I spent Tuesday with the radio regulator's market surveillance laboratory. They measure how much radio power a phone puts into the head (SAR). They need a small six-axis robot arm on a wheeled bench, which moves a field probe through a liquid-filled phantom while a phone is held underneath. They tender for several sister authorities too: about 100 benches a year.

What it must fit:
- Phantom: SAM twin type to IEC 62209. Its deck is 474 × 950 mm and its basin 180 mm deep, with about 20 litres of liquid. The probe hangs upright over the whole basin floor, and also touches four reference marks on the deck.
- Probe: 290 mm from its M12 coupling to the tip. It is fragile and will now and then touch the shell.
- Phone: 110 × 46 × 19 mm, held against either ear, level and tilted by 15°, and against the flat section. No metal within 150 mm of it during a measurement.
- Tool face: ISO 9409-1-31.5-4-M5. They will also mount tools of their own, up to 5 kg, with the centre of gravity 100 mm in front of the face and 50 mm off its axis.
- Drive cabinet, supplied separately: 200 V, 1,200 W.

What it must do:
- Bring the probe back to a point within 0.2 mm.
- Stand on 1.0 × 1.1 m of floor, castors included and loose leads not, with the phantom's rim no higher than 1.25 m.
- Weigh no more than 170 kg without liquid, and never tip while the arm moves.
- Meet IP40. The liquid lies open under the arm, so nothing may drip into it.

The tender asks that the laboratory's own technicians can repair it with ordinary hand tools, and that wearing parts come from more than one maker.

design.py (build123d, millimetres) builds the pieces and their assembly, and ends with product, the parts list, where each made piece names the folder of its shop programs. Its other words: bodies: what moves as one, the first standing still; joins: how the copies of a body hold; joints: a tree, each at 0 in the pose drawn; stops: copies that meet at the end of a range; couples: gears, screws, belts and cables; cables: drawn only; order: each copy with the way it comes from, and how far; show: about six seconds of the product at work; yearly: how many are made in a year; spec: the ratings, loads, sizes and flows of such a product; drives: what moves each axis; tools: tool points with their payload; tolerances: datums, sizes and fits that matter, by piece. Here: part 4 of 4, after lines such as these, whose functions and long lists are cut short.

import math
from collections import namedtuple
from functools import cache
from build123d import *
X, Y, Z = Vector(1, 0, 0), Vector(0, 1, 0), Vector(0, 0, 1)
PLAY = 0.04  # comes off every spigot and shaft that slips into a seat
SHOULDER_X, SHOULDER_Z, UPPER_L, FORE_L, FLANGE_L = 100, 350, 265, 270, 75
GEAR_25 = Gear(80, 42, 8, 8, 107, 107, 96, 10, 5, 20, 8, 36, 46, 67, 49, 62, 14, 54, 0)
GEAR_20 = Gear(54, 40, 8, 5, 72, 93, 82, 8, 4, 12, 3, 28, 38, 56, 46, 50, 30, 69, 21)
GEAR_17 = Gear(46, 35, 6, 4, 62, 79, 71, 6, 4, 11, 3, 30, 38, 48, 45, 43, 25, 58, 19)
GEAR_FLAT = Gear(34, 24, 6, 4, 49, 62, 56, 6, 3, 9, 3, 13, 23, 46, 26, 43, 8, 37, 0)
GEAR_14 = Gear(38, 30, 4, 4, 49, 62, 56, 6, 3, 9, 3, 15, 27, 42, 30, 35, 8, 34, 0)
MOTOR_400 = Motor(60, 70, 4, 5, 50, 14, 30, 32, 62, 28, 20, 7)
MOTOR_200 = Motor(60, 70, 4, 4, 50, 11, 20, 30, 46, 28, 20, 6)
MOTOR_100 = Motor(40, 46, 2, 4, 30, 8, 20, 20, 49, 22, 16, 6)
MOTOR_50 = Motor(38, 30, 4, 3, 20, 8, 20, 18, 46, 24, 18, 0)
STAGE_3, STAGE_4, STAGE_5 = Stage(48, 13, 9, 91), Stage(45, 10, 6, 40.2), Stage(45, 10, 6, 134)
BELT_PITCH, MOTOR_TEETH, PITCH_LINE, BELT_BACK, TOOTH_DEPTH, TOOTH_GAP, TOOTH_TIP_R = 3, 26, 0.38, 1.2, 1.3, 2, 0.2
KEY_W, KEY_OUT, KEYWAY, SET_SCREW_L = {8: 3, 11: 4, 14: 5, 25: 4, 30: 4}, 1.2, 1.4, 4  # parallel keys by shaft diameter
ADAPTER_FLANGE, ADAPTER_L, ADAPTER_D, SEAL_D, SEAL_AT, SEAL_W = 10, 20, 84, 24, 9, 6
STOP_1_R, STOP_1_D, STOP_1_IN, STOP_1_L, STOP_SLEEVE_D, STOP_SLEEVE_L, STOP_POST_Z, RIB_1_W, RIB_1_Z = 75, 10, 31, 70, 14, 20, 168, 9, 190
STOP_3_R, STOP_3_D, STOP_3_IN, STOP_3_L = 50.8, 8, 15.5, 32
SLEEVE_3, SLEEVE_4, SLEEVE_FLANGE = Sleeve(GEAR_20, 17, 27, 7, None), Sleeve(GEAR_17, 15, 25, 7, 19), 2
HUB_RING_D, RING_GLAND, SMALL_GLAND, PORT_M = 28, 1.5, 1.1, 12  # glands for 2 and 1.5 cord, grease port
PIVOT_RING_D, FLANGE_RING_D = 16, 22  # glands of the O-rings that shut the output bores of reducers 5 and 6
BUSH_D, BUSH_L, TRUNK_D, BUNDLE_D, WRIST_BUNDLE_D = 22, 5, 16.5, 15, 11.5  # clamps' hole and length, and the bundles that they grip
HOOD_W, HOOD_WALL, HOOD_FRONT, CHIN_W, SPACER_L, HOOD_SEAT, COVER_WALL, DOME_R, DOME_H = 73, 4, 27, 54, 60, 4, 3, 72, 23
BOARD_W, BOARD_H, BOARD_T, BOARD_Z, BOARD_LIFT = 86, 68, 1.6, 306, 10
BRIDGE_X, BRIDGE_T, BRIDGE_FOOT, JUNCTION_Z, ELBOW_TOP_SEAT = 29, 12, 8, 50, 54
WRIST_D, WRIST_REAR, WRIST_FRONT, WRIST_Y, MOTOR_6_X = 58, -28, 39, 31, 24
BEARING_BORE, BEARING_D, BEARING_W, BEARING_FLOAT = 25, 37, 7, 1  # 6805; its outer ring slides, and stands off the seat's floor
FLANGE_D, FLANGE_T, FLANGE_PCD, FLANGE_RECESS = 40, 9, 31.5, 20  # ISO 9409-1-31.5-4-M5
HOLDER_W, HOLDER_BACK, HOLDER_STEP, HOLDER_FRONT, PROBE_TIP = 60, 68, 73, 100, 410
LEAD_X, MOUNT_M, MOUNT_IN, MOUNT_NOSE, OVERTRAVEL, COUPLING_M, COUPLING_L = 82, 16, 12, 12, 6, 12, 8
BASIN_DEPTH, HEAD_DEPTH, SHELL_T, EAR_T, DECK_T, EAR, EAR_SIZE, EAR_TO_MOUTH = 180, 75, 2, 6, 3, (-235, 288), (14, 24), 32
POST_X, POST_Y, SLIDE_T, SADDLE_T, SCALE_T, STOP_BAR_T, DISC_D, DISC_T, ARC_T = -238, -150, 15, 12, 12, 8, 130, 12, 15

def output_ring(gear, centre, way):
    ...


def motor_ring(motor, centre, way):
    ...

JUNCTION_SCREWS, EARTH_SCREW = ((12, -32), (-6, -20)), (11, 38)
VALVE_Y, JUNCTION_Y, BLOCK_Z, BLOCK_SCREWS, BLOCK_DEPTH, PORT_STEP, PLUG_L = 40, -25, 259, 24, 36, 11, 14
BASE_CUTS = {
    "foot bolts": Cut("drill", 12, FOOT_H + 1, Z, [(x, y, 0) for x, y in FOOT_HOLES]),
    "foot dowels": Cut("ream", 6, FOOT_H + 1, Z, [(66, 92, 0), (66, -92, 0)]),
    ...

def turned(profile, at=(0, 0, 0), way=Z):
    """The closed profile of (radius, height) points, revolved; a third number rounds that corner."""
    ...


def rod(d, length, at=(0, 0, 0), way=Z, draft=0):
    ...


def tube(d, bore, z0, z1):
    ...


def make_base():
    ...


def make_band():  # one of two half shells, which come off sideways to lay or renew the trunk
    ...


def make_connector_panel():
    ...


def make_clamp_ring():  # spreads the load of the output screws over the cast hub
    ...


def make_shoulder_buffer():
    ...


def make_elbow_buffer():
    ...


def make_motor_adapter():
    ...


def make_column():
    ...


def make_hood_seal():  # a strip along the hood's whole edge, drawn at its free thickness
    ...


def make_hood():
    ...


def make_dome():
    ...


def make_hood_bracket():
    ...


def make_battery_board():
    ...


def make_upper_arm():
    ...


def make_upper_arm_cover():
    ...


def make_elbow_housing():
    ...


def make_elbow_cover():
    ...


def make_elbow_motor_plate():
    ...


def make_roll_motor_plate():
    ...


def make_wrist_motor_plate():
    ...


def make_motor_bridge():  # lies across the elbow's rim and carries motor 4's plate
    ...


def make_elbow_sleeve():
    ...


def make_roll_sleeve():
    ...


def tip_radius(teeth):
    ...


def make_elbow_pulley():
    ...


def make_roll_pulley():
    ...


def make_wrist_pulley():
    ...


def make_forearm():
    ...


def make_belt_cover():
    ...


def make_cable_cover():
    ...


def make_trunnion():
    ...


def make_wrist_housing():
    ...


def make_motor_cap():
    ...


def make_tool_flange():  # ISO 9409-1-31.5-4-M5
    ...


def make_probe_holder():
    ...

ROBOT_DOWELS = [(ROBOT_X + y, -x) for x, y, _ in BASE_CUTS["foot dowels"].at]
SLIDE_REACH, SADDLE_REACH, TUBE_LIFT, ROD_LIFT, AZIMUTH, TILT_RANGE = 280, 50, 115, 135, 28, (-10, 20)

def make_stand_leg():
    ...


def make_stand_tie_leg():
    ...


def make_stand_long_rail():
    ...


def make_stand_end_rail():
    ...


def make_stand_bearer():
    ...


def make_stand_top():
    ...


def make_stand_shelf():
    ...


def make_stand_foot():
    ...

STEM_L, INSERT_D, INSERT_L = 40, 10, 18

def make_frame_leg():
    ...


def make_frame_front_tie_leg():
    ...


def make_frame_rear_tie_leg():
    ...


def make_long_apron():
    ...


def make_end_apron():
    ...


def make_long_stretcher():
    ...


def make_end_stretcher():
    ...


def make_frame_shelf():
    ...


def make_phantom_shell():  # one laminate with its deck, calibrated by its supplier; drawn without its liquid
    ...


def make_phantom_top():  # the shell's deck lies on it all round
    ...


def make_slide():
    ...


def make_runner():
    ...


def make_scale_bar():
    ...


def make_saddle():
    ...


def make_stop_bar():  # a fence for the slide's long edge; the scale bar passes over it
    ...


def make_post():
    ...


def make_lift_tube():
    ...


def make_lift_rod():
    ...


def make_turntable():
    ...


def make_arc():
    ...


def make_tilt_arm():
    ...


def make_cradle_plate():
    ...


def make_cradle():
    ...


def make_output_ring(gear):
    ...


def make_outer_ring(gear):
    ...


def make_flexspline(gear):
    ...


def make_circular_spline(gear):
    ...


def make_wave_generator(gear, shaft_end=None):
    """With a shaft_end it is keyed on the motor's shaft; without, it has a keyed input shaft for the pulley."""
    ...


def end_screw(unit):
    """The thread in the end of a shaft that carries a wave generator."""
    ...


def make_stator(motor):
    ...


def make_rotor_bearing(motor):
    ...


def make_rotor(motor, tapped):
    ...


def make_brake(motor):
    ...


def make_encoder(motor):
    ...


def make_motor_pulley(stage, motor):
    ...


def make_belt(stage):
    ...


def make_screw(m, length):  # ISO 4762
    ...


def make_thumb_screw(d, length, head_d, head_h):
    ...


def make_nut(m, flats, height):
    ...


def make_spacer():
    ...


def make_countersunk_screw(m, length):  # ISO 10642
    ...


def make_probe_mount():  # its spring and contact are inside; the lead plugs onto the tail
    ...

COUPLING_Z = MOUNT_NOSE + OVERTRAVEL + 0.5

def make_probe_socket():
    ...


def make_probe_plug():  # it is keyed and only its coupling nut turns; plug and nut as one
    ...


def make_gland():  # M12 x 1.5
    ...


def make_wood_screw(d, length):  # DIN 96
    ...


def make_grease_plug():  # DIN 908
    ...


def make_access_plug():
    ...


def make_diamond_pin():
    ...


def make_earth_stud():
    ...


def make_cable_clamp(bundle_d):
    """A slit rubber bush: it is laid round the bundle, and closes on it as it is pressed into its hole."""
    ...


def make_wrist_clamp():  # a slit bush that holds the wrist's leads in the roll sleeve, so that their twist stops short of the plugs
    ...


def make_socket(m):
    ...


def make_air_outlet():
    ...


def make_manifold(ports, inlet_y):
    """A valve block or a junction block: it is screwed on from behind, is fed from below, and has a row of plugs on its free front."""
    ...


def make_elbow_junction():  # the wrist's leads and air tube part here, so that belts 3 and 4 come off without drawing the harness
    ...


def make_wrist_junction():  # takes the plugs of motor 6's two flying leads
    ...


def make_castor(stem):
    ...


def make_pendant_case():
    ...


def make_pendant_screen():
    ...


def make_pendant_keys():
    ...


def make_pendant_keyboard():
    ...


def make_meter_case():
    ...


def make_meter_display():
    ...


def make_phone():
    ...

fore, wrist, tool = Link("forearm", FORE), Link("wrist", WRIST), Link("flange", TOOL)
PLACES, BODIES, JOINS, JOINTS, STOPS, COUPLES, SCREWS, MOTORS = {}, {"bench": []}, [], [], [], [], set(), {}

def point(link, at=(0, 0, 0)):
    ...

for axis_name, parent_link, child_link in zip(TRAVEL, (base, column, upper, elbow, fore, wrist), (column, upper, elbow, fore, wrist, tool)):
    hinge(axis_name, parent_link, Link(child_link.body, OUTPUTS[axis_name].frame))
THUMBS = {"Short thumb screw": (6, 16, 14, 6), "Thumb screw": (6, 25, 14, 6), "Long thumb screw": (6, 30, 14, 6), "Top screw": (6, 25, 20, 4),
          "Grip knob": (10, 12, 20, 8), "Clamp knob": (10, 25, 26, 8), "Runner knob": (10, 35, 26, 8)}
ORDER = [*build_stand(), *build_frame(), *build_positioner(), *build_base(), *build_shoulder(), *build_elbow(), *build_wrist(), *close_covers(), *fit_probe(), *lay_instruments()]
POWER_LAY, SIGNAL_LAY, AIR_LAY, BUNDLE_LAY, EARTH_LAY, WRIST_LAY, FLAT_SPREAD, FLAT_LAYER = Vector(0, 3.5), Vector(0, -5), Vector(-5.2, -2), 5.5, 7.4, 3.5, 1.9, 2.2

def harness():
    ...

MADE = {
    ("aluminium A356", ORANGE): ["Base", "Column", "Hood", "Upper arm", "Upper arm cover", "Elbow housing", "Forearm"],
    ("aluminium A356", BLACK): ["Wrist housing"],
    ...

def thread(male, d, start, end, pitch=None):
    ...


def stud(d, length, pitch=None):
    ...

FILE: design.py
def bought(name, material, finish, grams, threads=(), **more):
    return {"bought": name, "material": material, "finish": finish, "grams": round(grams, 1), **({"threads": list(threads)} if threads else {}), **more}


def reducer_pieces(axis, gear, name, grams):
    name = f"strain wave reducer {name}, with crossed roller bearing and lip seals"
    threads = [thread(False, gear.out_m, at, at - Z * (gear.ring - 0.5)) for at in output_ring(gear, (0, 0, 0), Z)]
    return {f"{axis} {part}": bought(name, "steel", "blackened steel" if k < 2 else "steel", grams[k], threads if "inner" in part else ())
            for k, part in enumerate(("circular spline", "bearing outer ring", "bearing inner ring", "flexspline", "wave generator"))}


def motor_pieces(size, spec, torque, brake, grams):
    name = f"AC servomotor {size} 200 V, {torque} N m rated, 6000 rpm, sealed and keyed shaft {spec.shaft_d} x {spec.shaft_l}, with 24 V brake {brake} N m and 17-bit absolute encoder"
    tapped = [] if spec.flange else [thread(False, spec.m, at, at - Z * 7) for at in motor_ring(spec, (0, 0, 0), Z)]
    end = [thread(False, end_screw(spec), Z * spec.shaft_l, Z * (spec.shaft_l - 12))] if spec in (MOTOR_400, MOTOR_50) else []
    return {f"Stator {size}": bought(name, "steel", "aluminium", grams * 0.53, tapped), f"Rotor {size}": bought(name, "steel", "steel", grams * 0.2, end),
            f"Rotor bearing {size}": bought(name, "steel", "steel", grams * 0.01), f"Brake {size}": bought(name, "steel", "blackened steel", grams * 0.2), f"Encoder {size}": bought(name, "PC", "black plastic", grams * 0.05)}


def pieces():
    block_threads = [thread(False, 3, (0, y, 0), (9, y, 0)) for y in (BLOCK_SCREWS / 2, -BLOCK_SCREWS / 2)]
    coupling = lambda male: thread(male, COUPLING_M, Z * COUPLING_Z, Z * (COUPLING_Z + COUPLING_L), 1)
    set_thread = lambda stage, spec: [thread(False, 3, (tip_radius(MOTOR_TEETH), 0, stage.width / 2), (spec.shaft_d / 2 + KEYWAY, 0, stage.width / 2))]
    probe, pendant, meter = "isotropic E-field probe", "teach pendant with emergency stop button", "bench voltmeter"
    mount = f"spring-loaded probe mount M{MOUNT_M} with keyed 7-pole socket, {OVERTRAVEL} mm overtravel at 3 N and a break contact 24 V 0.1 A"
    return {
        **{name: {"folder": name.lower().replace(" ", "_"), "material": material, "finish": finish} for (material, finish), names in MADE.items() for name in names},
        **reducer_pieces("A1", GEAR_25, "size 25, 80:1, 313 N m tilting moment", (480, 790, 675, 40, 175)), **reducer_pieces("A2", GEAR_25, "size 25, 100:1, 313 N m tilting moment", (480, 790, 675, 40, 175)),
        **reducer_pieces("A3", GEAR_20, "size 20, 50:1, hollow shaft", (491, 327, 172, 29, 227)), **reducer_pieces("A4", GEAR_17, "size 17, 50:1, hollow shaft", (292, 266, 116, 24, 114)),
        **reducer_pieces("A5", GEAR_FLAT, "size 17, 50:1, flat, input shaft", (173, 50, 54, 17, 92)), **reducer_pieces("A6", GEAR_14, "size 14, 50:1", (215, 62, 62, 13, 79)),
        **motor_pieces("400 W", MOTOR_400, 1.27, 1.3, 1700), **motor_pieces("200 W", MOTOR_200, 0.64, 1.3, 1200), **motor_pieces("100 W", MOTOR_100, 0.32, 0.32, 640), **motor_pieces("50 W", MOTOR_50, 0.16, 0.16, 420),
        **{f"Screw M{m}x{length}": {"bought": f"ISO4762 M{m}x{length}", "finish": "blackened steel"} for m, length in sorted(SCREWS)},
        **{f"{axis} belt": bought(f"toothed belt HTD {length}-3M-{stage.belt_w}, 3 mm pitch", "rubber", "black rubber", length * stage.belt_w / 400) for axis, length, stage in (("A3", 294, STAGE_3), ("A4", 189, STAGE_4), ("A5", 375, STAGE_5))},
        "Wide motor pulley": bought(f"flanged pulley HTD {MOTOR_TEETH}-3M-09, bore 11 with keyway", "aluminium", "aluminium", 13, set_thread(STAGE_3, MOTOR_200)),
        "Motor pulley": bought(f"flanged pulley HTD {MOTOR_TEETH}-3M-06, bore 8 with keyway", "aluminium", "aluminium", 11, set_thread(STAGE_4, MOTOR_100)),
        "Shaft screw with thread lock": {"bought": "ISO4762 M5x12", "finish": "blackened steel"},
        "Set screw": {"bought": f"ISO4026 M3x{SET_SCREW_L}"}, "Band screw": {"bought": "ISO7380 M4x8"}, "O-ring": {"bought": "ORING 67x2", "material": "rubber NBR"},
        "Dowel": {"bought": "ISO2338 6x20"}, "Small dowel": {"bought": "ISO2338 4x10"}, "Foot washer": {"bought": "ISO7089 M10"},  # m6 pins drawn at their nominal size
        "Clinch nut": {"bought": "CLINCH M5"}, "Standoff": {"bought": f"STANDOFF M3x{BOARD_LIFT}"}, "Lock nut": {"bought": "ISO4035 M12x1.5"}, "Gland": {"bought": "GLAND M12", "finish": "black plastic"},
        "Wrist bearing outer ring": {"bought": "BEARING 6805"}, "Wrist bearing inner ring": {"bought": "BEARING 6805"},
        "Spacer": bought(f"hexagon spacer M5 x {SPACER_L}, male and female", "steel", "zinc steel", 40, [*stud(5, 8), thread(False, 5, Z * SPACER_L, Z * (SPACER_L - 10))]),
        "Lip seal": bought("radial shaft seal 14 x 24 x 6, NBR", "rubber NBR", "black rubber", 4),
        "Hub O-ring": {"bought": "ORING 24x2", "material": "rubber NBR"}, "Wrist O-ring": {"bought": "ORING 42x1.5", "material": "rubber NBR"},
        "Pivot O-ring": {"bought": "ORING 13x1.5", "material": "rubber NBR"}, "Flange O-ring": {"bought": "ORING 19x1.5", "material": "rubber NBR"},
        "Grease plug": bought("screw plug DIN 908 M12 x 1.5 with sealing ring", "steel", "zinc steel", 15, stud(PORT_M, 10.5)),
        "Stop pin": bought(f"parallel pin {STOP_1_D} x {STOP_1_L}, 42CrMo4 quenched and tempered", "steel", "steel", 43), "Elbow stop pin": bought(f"hardened dowel pin ISO 8734 {STOP_3_D} x {STOP_3_L}", "steel", "steel", 12.6),
        "Stop sleeve": bought(f"polyurethane sleeve {STOP_1_D} x {STOP_SLEEVE_D} x {STOP_SLEEVE_L}, 95 Shore A", "TPU", "black rubber", 2),
        "Trunnion liner": bought("flanged plastic bush 16 x 18 x 25", "acetal", "white plastic", 2), "Hole plug": bought("blanking plug for a 4 hole", "TPE", "black plastic", 0.2),
        "Fixture plug": bought("blanking plug for a 6.6 hole", "TPE", "black plastic", 0.3),
        "Diamond pin": bought("locating pin 6 x 20, diamond form, hardened", "steel", "steel", 3.5),
        "Tool pin": bought("parallel pin ISO 2338 5 h8 x 12", "steel", "steel", 1.8),
        "Earth stud": bought("earth stud M4 with serrated lock washer, nut and ring lug", "brass", "brass", 4, stud(4, 14)),
        **{name: bought(f"slit cable clamp grommet for a {d} bundle in a {BUSH_D} hole", "rubber NBR", "black rubber", 2) for name, d in (("Trunk clamp", TRUNK_D), ("Bundle clamp", BUNDLE_D))},
        "Wrist clamp": bought(f"slit cable clamp grommet for a {WRIST_BUNDLE_D} bundle in a {SLEEVE_4.bore} hole", "rubber NBR", "black rubber", 0.5),
        "Access plug": bought("blanking plug for a 46 hole", "TPE", "#f06c0c plastic", 7),
        "Hood seal": bought("self-adhesive EPDM sponge strip, 4 x 2", "foam", "black rubber", 1),
        "Power socket": bought("round panel socket, thread M25, 28 poles, 250 V 8 A, keyed", "brass", "chrome", 110, stud(25, 6)),
        "Signal socket": bought("round panel socket, thread M20, 26 poles, 30 V 2 A, keyed", "brass", "chrome", 70, stud(20, 6)),
        "Air fitting": bought("bulkhead push-in elbow M12 x 1.5", "brass", "chrome", 35, stud(12, 10)),
        "Valve block": bought("valve block with three 5/2 solenoid valves 24 V 1 W", "aluminium", "aluminium", 75, block_threads),
        "Junction block": bought("junction block with keyed plugs, 5 x 6 poles, 250 V 10 A", "PA6", "grey plastic", 55, block_threads),
        "Elbow junction": bought("junction block with keyed plugs, 22 poles 250 V 5 A and one air way", "PA6", "grey plastic", 25, [thread(False, 3, (x, y, JUNCTION_Z), (x, y, JUNCTION_Z - 8)) for x, y in JUNCTION_SCREWS]),
        "Wrist junction": bought("junction block with keyed plugs, 2 x 6 poles, 250 V 3 A", "PA6", "grey plastic", 8),
        "Probe mount": bought(mount, "brass", "chrome", 30, stud(MOUNT_M, MOUNT_IN)), "Probe socket": bought(mount, "brass", "chrome", 15, [coupling(True)]),
        "Probe plug": bought(probe, "brass", "chrome", 15, [coupling(False)]), "Probe collar": bought(probe, "acetal", "#1c62d0 plastic", 18), "Probe stem": bought(probe, "acetal", "black plastic", 10),
        "Stand castor": bought("braked swivel castor 50, stem M10", "steel", "black plastic", 150, [thread(True, 10, (0, 0, 0), (0, 0, 15))]),
        "Frame castor": bought(f"braked swivel castor 50, steel wood screw stem 10 x {STEM_L}", "steel", "black plastic", 165, [thread(True, 10, (0, 0, 0), (0, 0, STEM_L), -4.5)]),
        "Leg insert": bought(f"screw-in insert M6 x {INSERT_L} for wood", "brass", "brass", 6, [*stud(INSERT_D, INSERT_L, -2.5), thread(False, 6, (0, 0, 0), -Z * INSERT_L)]),
        "Phantom shell": bought("SAM twin phantom to IEC 62209, glass-fibre vinyl ester laminate 2 +/- 0.2", "GFRP", "black plastic", 3200),
        "Tie rod": bought("nylon threaded rod M10 x 170", "PA6", "white plastic", 15, [thread(True, 10, (0, 0, 0), (0, 0, 170))]),
        "Tie nut": bought("nylon hand nut M10", "PA6", "white plastic", 8, [thread(False, 10, (0, 0, 0), (0, 0, 18))]),
        **{name: bought(f"glass-filled nylon thumb screw M{d} x {length}", "PA6-GF30", "white plastic" if d < 10 else "black plastic", (d * d * length + head * head * high) / 940, stud(d, length))
           for name, (d, length, head, high) in THUMBS.items()},
        "Post screw": bought("glass-filled nylon countersunk screw M5 x 25", "PA6-GF30", "black plastic", 0.8, [thread(True, 5, -Z * 3.1, -Z * 25)]),
        "Shelf screw": bought("round head wood screw DIN 96 4 x 30, nickel plated", "brass", "chrome", 3, stud(4, 30, -1.8)),
        "Stop bar screw": bought("round head wood screw DIN 96 5 x 20, nickel plated", "brass", "chrome", 4, stud(5, 20, -2.2)),
        "Pendant round key": bought(pendant, "ABS", "#c8c8c0 plastic", 1), "Pendant mode switch": bought(pendant, "brass", "chrome", 7),
        "Pendant case": bought(pendant, "ABS", "#37434d plastic", 1050), "Pendant screen": bought(pendant, "glass", "#3a2a28 plastic", 220), "Pendant keys": bought(pendant, "ABS", "#c8c8c0 plastic", 30),
        "Pendant keyboard": bought(pendant, "ABS", "#3c3c50 plastic", 15), "Pendant stop button": bought(pendant, "ABS", "#d0202c plastic", 35), "Pendant jog knob": bought(pendant, "ABS", "#c8c8b8 plastic", 50),
        "Meter case": bought(meter, "ABS", "#aaa69c plastic", 2850), "Meter display": bought(meter, "glass", "#404850 plastic", 50),
        "Phone": bought("mobile phone under test", "ABS", "#8c9cb8 plastic", 90, prop=True),
    }


def copies(name, piece):
    return [place * piece for place in PLACES[name]]


if __name__ == "__main__":
    assembly = Compound(children=[
        *copies("Stand tie leg", make_stand_tie_leg()),  # Stand tie leg
        *copies("Stand leg", make_stand_leg()),  # Stand leg
        *copies("Stand long rail", make_stand_long_rail()),  # Stand long rail
        *copies("Stand end rail", make_stand_end_rail()),  # Stand end rail
        *copies("Stand bearer", make_stand_bearer()),  # Stand bearer
        *copies("Stand foot", make_stand_foot()),  # Stand foot
        *copies("Stand shelf", make_stand_shelf()),  # Stand shelf
        *copies("Stand top", make_stand_top()),  # Stand top
        *copies("Stand castor", make_castor(15)),  # Stand castor
        *copies("Frame leg", make_frame_leg()),  # Frame leg
        *copies("Frame front tie leg", make_frame_front_tie_leg()),  # Frame front tie leg
        *copies("Frame rear tie leg", make_frame_rear_tie_leg()),  # Frame rear tie leg
        *copies("End apron", make_end_apron()),  # End apron
        *copies("End stretcher", make_end_stretcher()),  # End stretcher
        *copies("Long apron", make_long_apron()),  # Long apron
        *copies("Long stretcher", make_long_stretcher()),  # Long stretcher
        *copies("Frame shelf", make_frame_shelf()),  # Frame shelf
        *copies("Frame castor", make_castor(STEM_L)),  # Frame castor
        *copies("Leg insert", tube(INSERT_D, 6, -INSERT_L, 0)),  # Leg insert
        *copies("Tie rod", rod(10, 170)),  # Tie rod
        *copies("Tie nut", make_nut(10, 22, 18)),  # Tie nut
        *copies("Slide", make_slide()),  # Slide
        *copies("Runner", make_runner()),  # Runner
        *copies("Runner knob", make_thumb_screw(*THUMBS["Runner knob"])),  # Runner knob
        *copies("Grip knob", make_thumb_screw(*THUMBS["Grip knob"])),  # Grip knob
        *copies("Saddle", make_saddle()),  # Saddle
        *copies("Clamp knob", make_thumb_screw(*THUMBS["Clamp knob"])),  # Clamp knob
        *copies("Post", make_post()),  # Post
        *copies("Lift tube", make_lift_tube()),  # Lift tube
        *copies("Lift rod", make_lift_rod()),  # Lift rod
        *copies("Short thumb screw", make_thumb_screw(*THUMBS["Short thumb screw"])),  # Short thumb screw
        *copies("Post screw", make_countersunk_screw(5, 25)),  # Post screw
        *copies("Stop bar", make_stop_bar()),  # Stop bar
        *copies("Shelf screw", make_wood_screw(4, 30)),  # Shelf screw
        *copies("Stop bar screw", make_wood_screw(5, 20)),  # Stop bar screw
        *copies("Scale bar", make_scale_bar()),  # Scale bar
        *copies("Thumb screw", make_thumb_screw(*THUMBS["Thumb screw"])),  # Thumb screw
        *copies("Turntable", make_turntable()),  # Turntable
        *copies("Arc", make_arc()),  # Arc
        *copies("Tilt arm", make_tilt_arm()),  # Tilt arm
        *copies("Long thumb screw", make_thumb_screw(*THUMBS["Long thumb screw"])),  # Long thumb screw
        *copies("Cradle plate", make_cradle_plate()),  # Cradle plate
        *copies("Cradle", make_cradle()),  # Cradle
        *copies("Phone", make_phone()),  # Phone
        *copies("Phantom top", make_phantom_top()),  # Phantom top
        *copies("Phantom shell", make_phantom_shell()),  # Phantom shell
        *copies("Top screw", make_thumb_screw(*THUMBS["Top screw"])),  # Top screw
        *copies("Dowel", rod(6, 20)),  # Dowel
        *copies("Small dowel", rod(4, 10)),  # Small dowel
        *copies("Diamond pin", make_diamond_pin()),  # Diamond pin
        *copies("Base", make_base()),  # Base
        *copies("Trunk clamp", make_cable_clamp(TRUNK_D)),  # Trunk clamp
        *copies("Bundle clamp", make_cable_clamp(BUNDLE_D)),  # Bundle clamp
        *copies("Foot washer", tube(20, 10.5, 0, 2)),  # Foot washer
        *copies("Screw M10x30", make_screw(10, 30)),  # Screw M10x30
        *copies("Motor adapter", make_motor_adapter()),  # Motor adapter
        *copies("Lip seal", tube(SEAL_D + 0.2, MOTOR_400.shaft_d, 0, SEAL_W)),  # Lip seal
        *copies("Stator 400 W", make_stator(MOTOR_400)),  # Stator 400 W
        *copies("Rotor 400 W", make_rotor(MOTOR_400, tapped=True)),  # Rotor 400 W
        *copies("Brake 400 W", make_brake(MOTOR_400)),  # Brake 400 W
        *copies("Encoder 400 W", make_encoder(MOTOR_400)),  # Encoder 400 W
        *copies("Rotor bearing 400 W", make_rotor_bearing(MOTOR_400)),  # Rotor bearing 400 W
        *copies("Screw M5x16", make_screw(5, 16)),  # Screw M5x16
        *copies("O-ring", Torus(GEAR_25.pilot_d / 2 + 1, 1)),  # O-ring
        *copies("A1 circular spline", make_circular_spline(GEAR_25)),  # A1 circular spline
        *copies("A1 bearing outer ring", make_outer_ring(GEAR_25)),  # A1 bearing outer ring
        *copies("A1 bearing inner ring", make_output_ring(GEAR_25)),  # A1 bearing inner ring
        *copies("A1 flexspline", make_flexspline(GEAR_25)),  # A1 flexspline
        *copies("A1 wave generator", make_wave_generator(GEAR_25, MOTOR_400.shaft_l - ADAPTER_L - GEAR_25.back)),  # A1 wave generator
        *copies("Shaft screw with thread lock", make_screw(5, 12)),  # Shaft screw with thread lock
        *copies("Screw M5x60", make_screw(5, 60)),  # Screw M5x60
        *copies("Hub O-ring", Torus(HUB_RING_D / 2 - 1, 1)),  # Hub O-ring
        *copies("Stop pin", rod(STOP_1_D, STOP_1_L)),  # Stop pin
        *copies("Stop sleeve", tube(STOP_SLEEVE_D, STOP_1_D - 0.3, 0, STOP_SLEEVE_L)),  # Stop sleeve
        *copies("Connector panel", make_connector_panel()),  # Connector panel
        *copies("Screw M4x10", make_screw(4, 10)),  # Screw M4x10
        *copies("Power socket", make_socket(25)),  # Power socket
        *copies("Signal socket", make_socket(20)),  # Signal socket
        *copies("Air fitting", make_air_outlet()),  # Air fitting
        *copies("Earth stud", make_earth_stud()),  # Earth stud
        *copies("Band", make_band()),  # Band
        *copies("Band screw", turned([(0, -8), (2, -8), (2, 0), (3.8, 0), (3.5, 0.9), (1.5, 2.2), (0, 2.2)])),  # Band screw
        *copies("Column", make_column()),  # Column
        *copies("Shoulder buffer", make_shoulder_buffer()),  # Shoulder buffer
        *copies("Clamp ring", make_clamp_ring()),  # Clamp ring
        *copies("Screw M8x30", make_screw(8, 30)),  # Screw M8x30
        *copies("Grease plug", make_grease_plug()),  # Grease plug
        *copies("A2 circular spline", make_circular_spline(GEAR_25)),  # A2 circular spline
        *copies("A2 bearing outer ring", make_outer_ring(GEAR_25)),  # A2 bearing outer ring
        *copies("A2 bearing inner ring", make_output_ring(GEAR_25)),  # A2 bearing inner ring
        *copies("A2 flexspline", make_flexspline(GEAR_25)),  # A2 flexspline
        *copies("A2 wave generator", make_wave_generator(GEAR_25, MOTOR_400.shaft_l - ADAPTER_L - GEAR_25.back)),  # A2 wave generator
        *copies("Upper arm", make_upper_arm()),  # Upper arm
        *copies("Screw M10x20", make_screw(10, 20)),  # Screw M10x20
        *copies("Elbow buffer", make_elbow_buffer()),  # Elbow buffer
        *copies("Elbow housing", make_elbow_housing()),  # Elbow housing
        *copies("A3 circular spline", make_circular_spline(GEAR_20)),  # A3 circular spline
        *copies("A3 bearing outer ring", make_outer_ring(GEAR_20)),  # A3 bearing outer ring
        *copies("A3 bearing inner ring", make_output_ring(GEAR_20)),  # A3 bearing inner ring
        *copies("A3 flexspline", make_flexspline(GEAR_20)),  # A3 flexspline
        *copies("A3 wave generator", make_wave_generator(GEAR_20)),  # A3 wave generator
        *copies("Elbow pulley", make_elbow_pulley()),  # Elbow pulley
        *copies("Set screw", turned([(0, 0), (1.5, 0), (1.5, 0.4 - SET_SCREW_L), (1.1, -SET_SCREW_L), (0, -SET_SCREW_L)])),  # Set screw
        *copies("Screw M4x20", make_screw(4, 20)),  # Screw M4x20
        *copies("Elbow stop pin", rod(STOP_3_D, STOP_3_L)),  # Elbow stop pin
        *copies("Elbow sleeve", make_elbow_sleeve()),  # Elbow sleeve
        *copies("A4 circular spline", make_circular_spline(GEAR_17)),  # A4 circular spline
        *copies("A4 bearing outer ring", make_outer_ring(GEAR_17)),  # A4 bearing outer ring
        *copies("A4 bearing inner ring", make_output_ring(GEAR_17)),  # A4 bearing inner ring
        *copies("A4 flexspline", make_flexspline(GEAR_17)),  # A4 flexspline
        *copies("A4 wave generator", make_wave_generator(GEAR_17)),  # A4 wave generator
        *copies("Roll pulley", make_roll_pulley()),  # Roll pulley
        *copies("Screw M4x16", make_screw(4, 16)),  # Screw M4x16
        *copies("Elbow motor plate", make_elbow_motor_plate()),  # Elbow motor plate
        *copies("Stator 200 W", make_stator(MOTOR_200)),  # Stator 200 W
        *copies("Rotor 200 W", make_rotor(MOTOR_200, tapped=False)),  # Rotor 200 W
        *copies("Brake 200 W", make_brake(MOTOR_200)),  # Brake 200 W
        *copies("Encoder 200 W", make_encoder(MOTOR_200)),  # Encoder 200 W
        *copies("Rotor bearing 200 W", make_rotor_bearing(MOTOR_200)),  # Rotor bearing 200 W
        *copies("Wide motor pulley", make_motor_pulley(STAGE_3, MOTOR_200)),  # Wide motor pulley
        *copies("A3 belt", make_belt(STAGE_3)),  # A3 belt
        *copies("Elbow junction", make_elbow_junction()),  # Elbow junction
        *copies("Roll motor plate", make_roll_motor_plate()),  # Roll motor plate
        *copies("Motor bridge", make_motor_bridge()),  # Motor bridge
        *copies("Stator 100 W", make_stator(MOTOR_100)),  # Stator 100 W
        *copies("Rotor 100 W", make_rotor(MOTOR_100, tapped=False)),  # Rotor 100 W
        *copies("Brake 100 W", make_brake(MOTOR_100)),  # Brake 100 W
        *copies("Encoder 100 W", make_encoder(MOTOR_100)),  # Encoder 100 W
        *copies("Rotor bearing 100 W", make_rotor_bearing(MOTOR_100)),  # Rotor bearing 100 W
        *copies("Motor pulley", make_motor_pulley(STAGE_4, MOTOR_100)),  # Motor pulley
        *copies("A4 belt", make_belt(STAGE_4)),  # A4 belt
        *copies("Screw M4x12", make_screw(4, 12)),  # Screw M4x12
        *copies("Wrist bearing outer ring", tube(BEARING_D, 28.9, 0, BEARING_W)),  # Wrist bearing outer ring
        *copies("Wrist bearing inner ring", tube(28.8, BEARING_BORE, 0, BEARING_W)),  # Wrist bearing inner ring
        *copies("Roll sleeve", make_roll_sleeve()),  # Roll sleeve
        *copies("Forearm", make_forearm()),  # Forearm
        *copies("Access plug", make_access_plug()),  # Access plug
        *copies("Wrist housing", make_wrist_housing()),  # Wrist housing
        *copies("Pivot O-ring", Torus(PIVOT_RING_D / 2 - 0.75, 0.75)),  # Pivot O-ring
        *copies("A5 circular spline", make_circular_spline(GEAR_FLAT)),  # A5 circular spline
        *copies("A5 bearing outer ring", make_outer_ring(GEAR_FLAT)),  # A5 bearing outer ring
        *copies("A5 bearing inner ring", make_output_ring(GEAR_FLAT)),  # A5 bearing inner ring
        *copies("A5 flexspline", make_flexspline(GEAR_FLAT)),  # A5 flexspline
        *copies("A5 wave generator", make_wave_generator(GEAR_FLAT)),  # A5 wave generator
        *copies("Wrist pulley", make_wrist_pulley()),  # Wrist pulley
        *copies("Screw M3x16", make_screw(3, 16)),  # Screw M3x16
        *copies("Screw M3x5", make_screw(3, 5)),  # Screw M3x5
        *copies("Wrist clamp", make_wrist_clamp()),  # Wrist clamp
        *copies("Trunnion", make_trunnion()),  # Trunnion
        *copies("Trunnion liner", turned([(8, 1), (12, 1), (12, 0), (9.04, 0), (9.04, -24), (8, -24)])),  # Trunnion liner
        *copies("Hole plug", turned([(0, 1), (3, 1), (3, 0), (2.1, 0), (2.1, -6), (0, -6)])),  # Hole plug
        *copies("Fixture plug", turned([(0, 1), (5, 1), (5, 0), (3.4, 0), (3.4, -6), (0, -6)])),  # Fixture plug
        *copies("Wrist junction", make_wrist_junction()),  # Wrist junction
        *copies("Screw M3x8", make_screw(3, 8)),  # Screw M3x8
        *copies("Wrist motor plate", make_wrist_motor_plate()),  # Wrist motor plate
        *copies("A5 belt", make_belt(STAGE_5)),  # A5 belt
        *copies("Stator 50 W", make_stator(MOTOR_50)),  # Stator 50 W
        *copies("Rotor 50 W", make_rotor(MOTOR_50, tapped=True)),  # Rotor 50 W
        *copies("Brake 50 W", make_brake(MOTOR_50)),  # Brake 50 W
        *copies("Encoder 50 W", make_encoder(MOTOR_50)),  # Encoder 50 W
        *copies("Rotor bearing 50 W", make_rotor_bearing(MOTOR_50)),  # Rotor bearing 50 W
        *copies("Screw M3x10", make_screw(3, 10)),  # Screw M3x10
        *copies("Wrist O-ring", Torus(GEAR_14.pilot_d / 2 + 0.75, 0.75)),  # Wrist O-ring
        *copies("A6 circular spline", make_circular_spline(GEAR_14)),  # A6 circular spline
        *copies("A6 bearing outer ring", make_outer_ring(GEAR_14)),  # A6 bearing outer ring
        *copies("A6 bearing inner ring", make_output_ring(GEAR_14)),  # A6 bearing inner ring
        *copies("A6 flexspline", make_flexspline(GEAR_14)),  # A6 flexspline
        *copies("A6 wave generator", make_wave_generator(GEAR_14, MOTOR_6_X + MOTOR_50.shaft_l + FLANGE_T - FLANGE_L)),  # A6 wave generator
        *copies("Screw M3x20", make_screw(3, 20)),  # Screw M3x20
        *copies("Tool flange", make_tool_flange()),  # Tool flange
        *copies("Flange O-ring", Torus(FLANGE_RING_D / 2 - 0.75, 0.75)),  # Flange O-ring
        *copies("Tool pin", rod(5 - PLAY / 2, 12)),  # Tool pin
        *copies("Probe holder", make_probe_holder()),  # Probe holder
        *copies("Screw M5x20", make_screw(5, 20)),  # Screw M5x20
        *copies("Gland", make_gland()),  # Gland
        *copies("Probe mount", make_probe_mount()),  # Probe mount
        *copies("Probe socket", make_probe_socket()),  # Probe socket
        *copies("Probe plug", make_probe_plug()),  # Probe plug
        *copies("Probe collar", turned([(4, 32), (8, 32), (8, 48), (6, 52), (6, 92), (7.5, 94), (7.5, 108), (4, 108)])),  # Probe collar
        *copies("Probe stem", turned([(0, 28), (4, 28), (4, 250), (3, 256), (3, PROBE_TIP - HOLDER_FRONT), (0, PROBE_TIP - HOLDER_FRONT)])),  # Probe stem

        *copies("Hood bracket", make_hood_bracket()),  # Hood bracket
        *copies("Clinch nut", turned([(2.5, -0.9), (3.2, -0.9), (3.2, 0), (4.35, 0), (4.35, 2), (2.5, 2)])),  # Clinch nut
        *copies("Standoff", tube(4.2, 3, 0, BOARD_LIFT)),  # Standoff
        *copies("Battery board", make_battery_board()),  # Battery board
        *copies("Valve block", make_manifold(3, -10)),  # Valve block
        *copies("Junction block", make_manifold(5, -POWER_LAY.Y - JUNCTION_Y)),  # Junction block
        *copies("Spacer", make_spacer()),  # Spacer
        *copies("Hood", make_hood()),  # Hood
        *copies("Hood seal", make_hood_seal()),  # Hood seal
        *copies("Screw M5x12", make_screw(5, 12)),  # Screw M5x12
        *copies("Dome", make_dome()),  # Dome
        *copies("Upper arm cover", make_upper_arm_cover()),  # Upper arm cover
        *copies("Elbow cover", make_elbow_cover()),  # Elbow cover
        *copies("Belt cover", make_belt_cover()),  # Belt cover
        *copies("Cable cover", make_cable_cover()),  # Cable cover
        *copies("Lock nut", make_nut(12, 18, 6)),  # Lock nut
        *copies("Motor cap", make_motor_cap()),  # Motor cap
        *copies("Pendant case", make_pendant_case()),  # Pendant case
        *copies("Pendant screen", make_pendant_screen()),  # Pendant screen
        *copies("Pendant keys", make_pendant_keys()),  # Pendant keys
        *copies("Pendant keyboard", make_pendant_keyboard()),  # Pendant keyboard
        *copies("Pendant round key", rod(13, 2.5, draft=10)),  # Pendant round key
        *copies("Pendant mode switch", turned([(0, 0), (8, 0), (8, 3), (6, 3), (6, 6), (0, 6)])),  # Pendant mode switch
        *copies("Pendant stop button", turned([(0, 0), (11, 0), (11, 12), (16, 12), (16, 20), (11, 25), (0, 26)])),  # Pendant stop button
        *copies("Pendant jog knob", turned([(0, 0), (7, 0), (7, 6), (24, 6), (26, 30), (22, 36), (0, 36)])),  # Pendant jog knob
        *copies("Meter case", make_meter_case()),  # Meter case
        *copies("Meter display", make_meter_display()),  # Meter display
    ])

# Rated and peak N m and degrees a second: the lower of the motor through its gearing at 70 % and the reducer's own limit.
# The sealed hollow shafts drag 0.36 and 0.27 N m: A3 gives (0.64 x 48/26 - 0.36) x 50 x 0.9 = 37 and A4 (0.32 x 45/26 - 0.27) x 50 x 0.9 = 13.
# These are the arm's own figures. On this bench, which stands on castors, a safety-rated limit locks the controller to a quarter of the speeds and accelerations:
# slewing with 5 kg at full reach then tips with 121 N m, against the 370 N m with which the bench stands.
RATINGS = {"A1": (71, 178, 375), "A2": (87, 204, 300), "A3": (33, 73, 375), "A4": (13, 35, 410), "A5": (11, 23, 410), "A6": (5.4, 16.5, 660)}
ARM_GRAMS, BENCH_GRAMS = 28000, 122000

product = {
    "name": "Six-axis industrial robot arm on a SAR test bench",
    "yearly": 100,
    "pieces": pieces(),
    "bodies": BODIES,
    "joins": JOINS,
    "joints": JOINTS,
    "stops": STOPS,
    "couples": COUPLES,
    "drives": [{"joint": axis, "by": MOTORS[axis][:2], "rated": rated, "peak": peak, "speed": speed, "brake": True} for axis, (rated, peak, speed) in RATINGS.items()],
    "tools": [{"on": "Tool flange-1", "at": point(tool, X * FLANGE_L), "payload_kg": 5}],
    # Rails, all from the controller's cabinet (230 V, one phase), which holds the six amplifiers and two contactors in series:
    #   motor phases 200 V: A1, A2 2.4 A (7.2 A peak), A3 1.4 A (4.2), A4, A5 1.1 A (3.3), A6 0.6 A (1.8), by the power socket;
    #   brakes 24 V 1.8 A from the brake output, in the same leads; earth from the power socket to the panel's screw;
    #   encoders 5 V 0.6 A and six RS-485 pairs to the amplifiers' inputs, and valves 24 V 0.15 A, by the signal socket;
    #   turn counters 3.3 V 0.1 mA from the 3.6 V cell on the battery board, through a diode and 1 k.
    # Fuses and the motors' overload trips are in the cabinet. Each motor lead has an earth core of its phases' size, which earths its motor; upper arm, elbow and forearm have earth screws, wired from the elbow's junction.
    # Motor, brake and encoder of A1 are wired from the sockets. The power trunk ends at the junction block, with a lead to each motor and brake of A2 to A6;
    # the signal trunk ends at the battery board, with a lead to each encoder and four to the valves.
    # All cores are finely stranded, in 600 V ETFE (0.75 mm2 is 1.45 across, 0.5 is 1.25, 0.34 is 1.1, 0.25 is 0.95). They lie loose in braided sleeves,
    # so that each twists by itself, 0.1 % in its strands at the ends of A4's range. In mm2:
    #   power trunk 4 x 0.75 (A2, earth) and 14 x 0.5; signal trunk 9 pairs of 0.14; encoder leads 5 x 0.09;
    #   motor leads A1, A2 4 x 0.75, A3 4 x 0.5, A4, A5 4 x 0.34, A6 4 x 0.25, each with 2 x 0.25 for the brake: 3.2 A/mm2 at most, and 10 at peak.
    # Air: panel, 4 mm tube, valve block; the first valve feeds the forearm's outlet through the elbow's junction, and the other ports are plugged as spares.
    # The probe's lead takes its three sensor pairs to the voltmeter, and the mount's break contact on from there to the cabinet's stop input.
    # The pendant's stop button opens both contactors through its cord, and the brakes close.
    "cables": harness(),
    "order": ORDER,
    "show": [
        {"move": {"A1": -2, "A2": -12, "A3": -4, "A5": 17, "slide": -109.5, "saddle": 49, "turntable": EAR_TO_MOUTH - AZIMUTH, "tilt": 15}, "seconds": 0.8},
        {"move": {"A2": 34.5, "A3": -5.5, "A5": -28, "lift tube": TUBE_LIFT, "lift rod": 128}, "seconds": 1.1},
        {"move": {"A1": 2, "A2": 38, "A3": -14.5, "A4": -8.5, "A5": -13.5, "A6": 75, "tilt": 0, "lift rod": 130}, "seconds": 0.7},
        {"move": {"A1": -8, "A2": 31.5, "A3": 2.5, "A4": 19, "A5": -38.5, "A6": -75}, "seconds": 1},
        {"move": {"A1": -10, "A2": 0, "A3": 2, "A4": 0, "A5": -1, "A6": 0, "lift rod": 90}, "seconds": 0.7},
        {"move": {"A1": -35.5, "A2": -4, "A3": 10.5, "A5": -5.5, "slide": -POST_Y, "saddle": -40}, "seconds": 0.6},
        {"move": {"A2": 29, "A3": 8, "A5": -36, "lift rod": 132.5}, "seconds": 0.7},
        {"move": {"A2": -4, "A3": 10.5, "A5": -5.5, "lift tube": 0, "lift rod": 0}, "seconds": 0.7},
        {"move": {"A1": 0, "A2": 0, "A3": 0, "A5": 0, "slide": 0, "saddle": 0, "turntable": 0}, "seconds": 0.7},
    ],
    "tolerances": {piece: {"general": "ISO 2768-mK", "features": [{"at": [x, y, 5], "size": "H7", "position": 0.07} for x, y, *_ in holes]}
                   for piece, holes in (("Base", BASE_CUTS["foot dowels"].at), ("Stand top", ROBOT_DOWELS))},
    "spec": {"grams": ARM_GRAMS + BENCH_GRAMS, "volts": 200, "watts": 1200, "ip": 40, "mates": [["Tool flange-1", "PCD 31.5"]]},
}
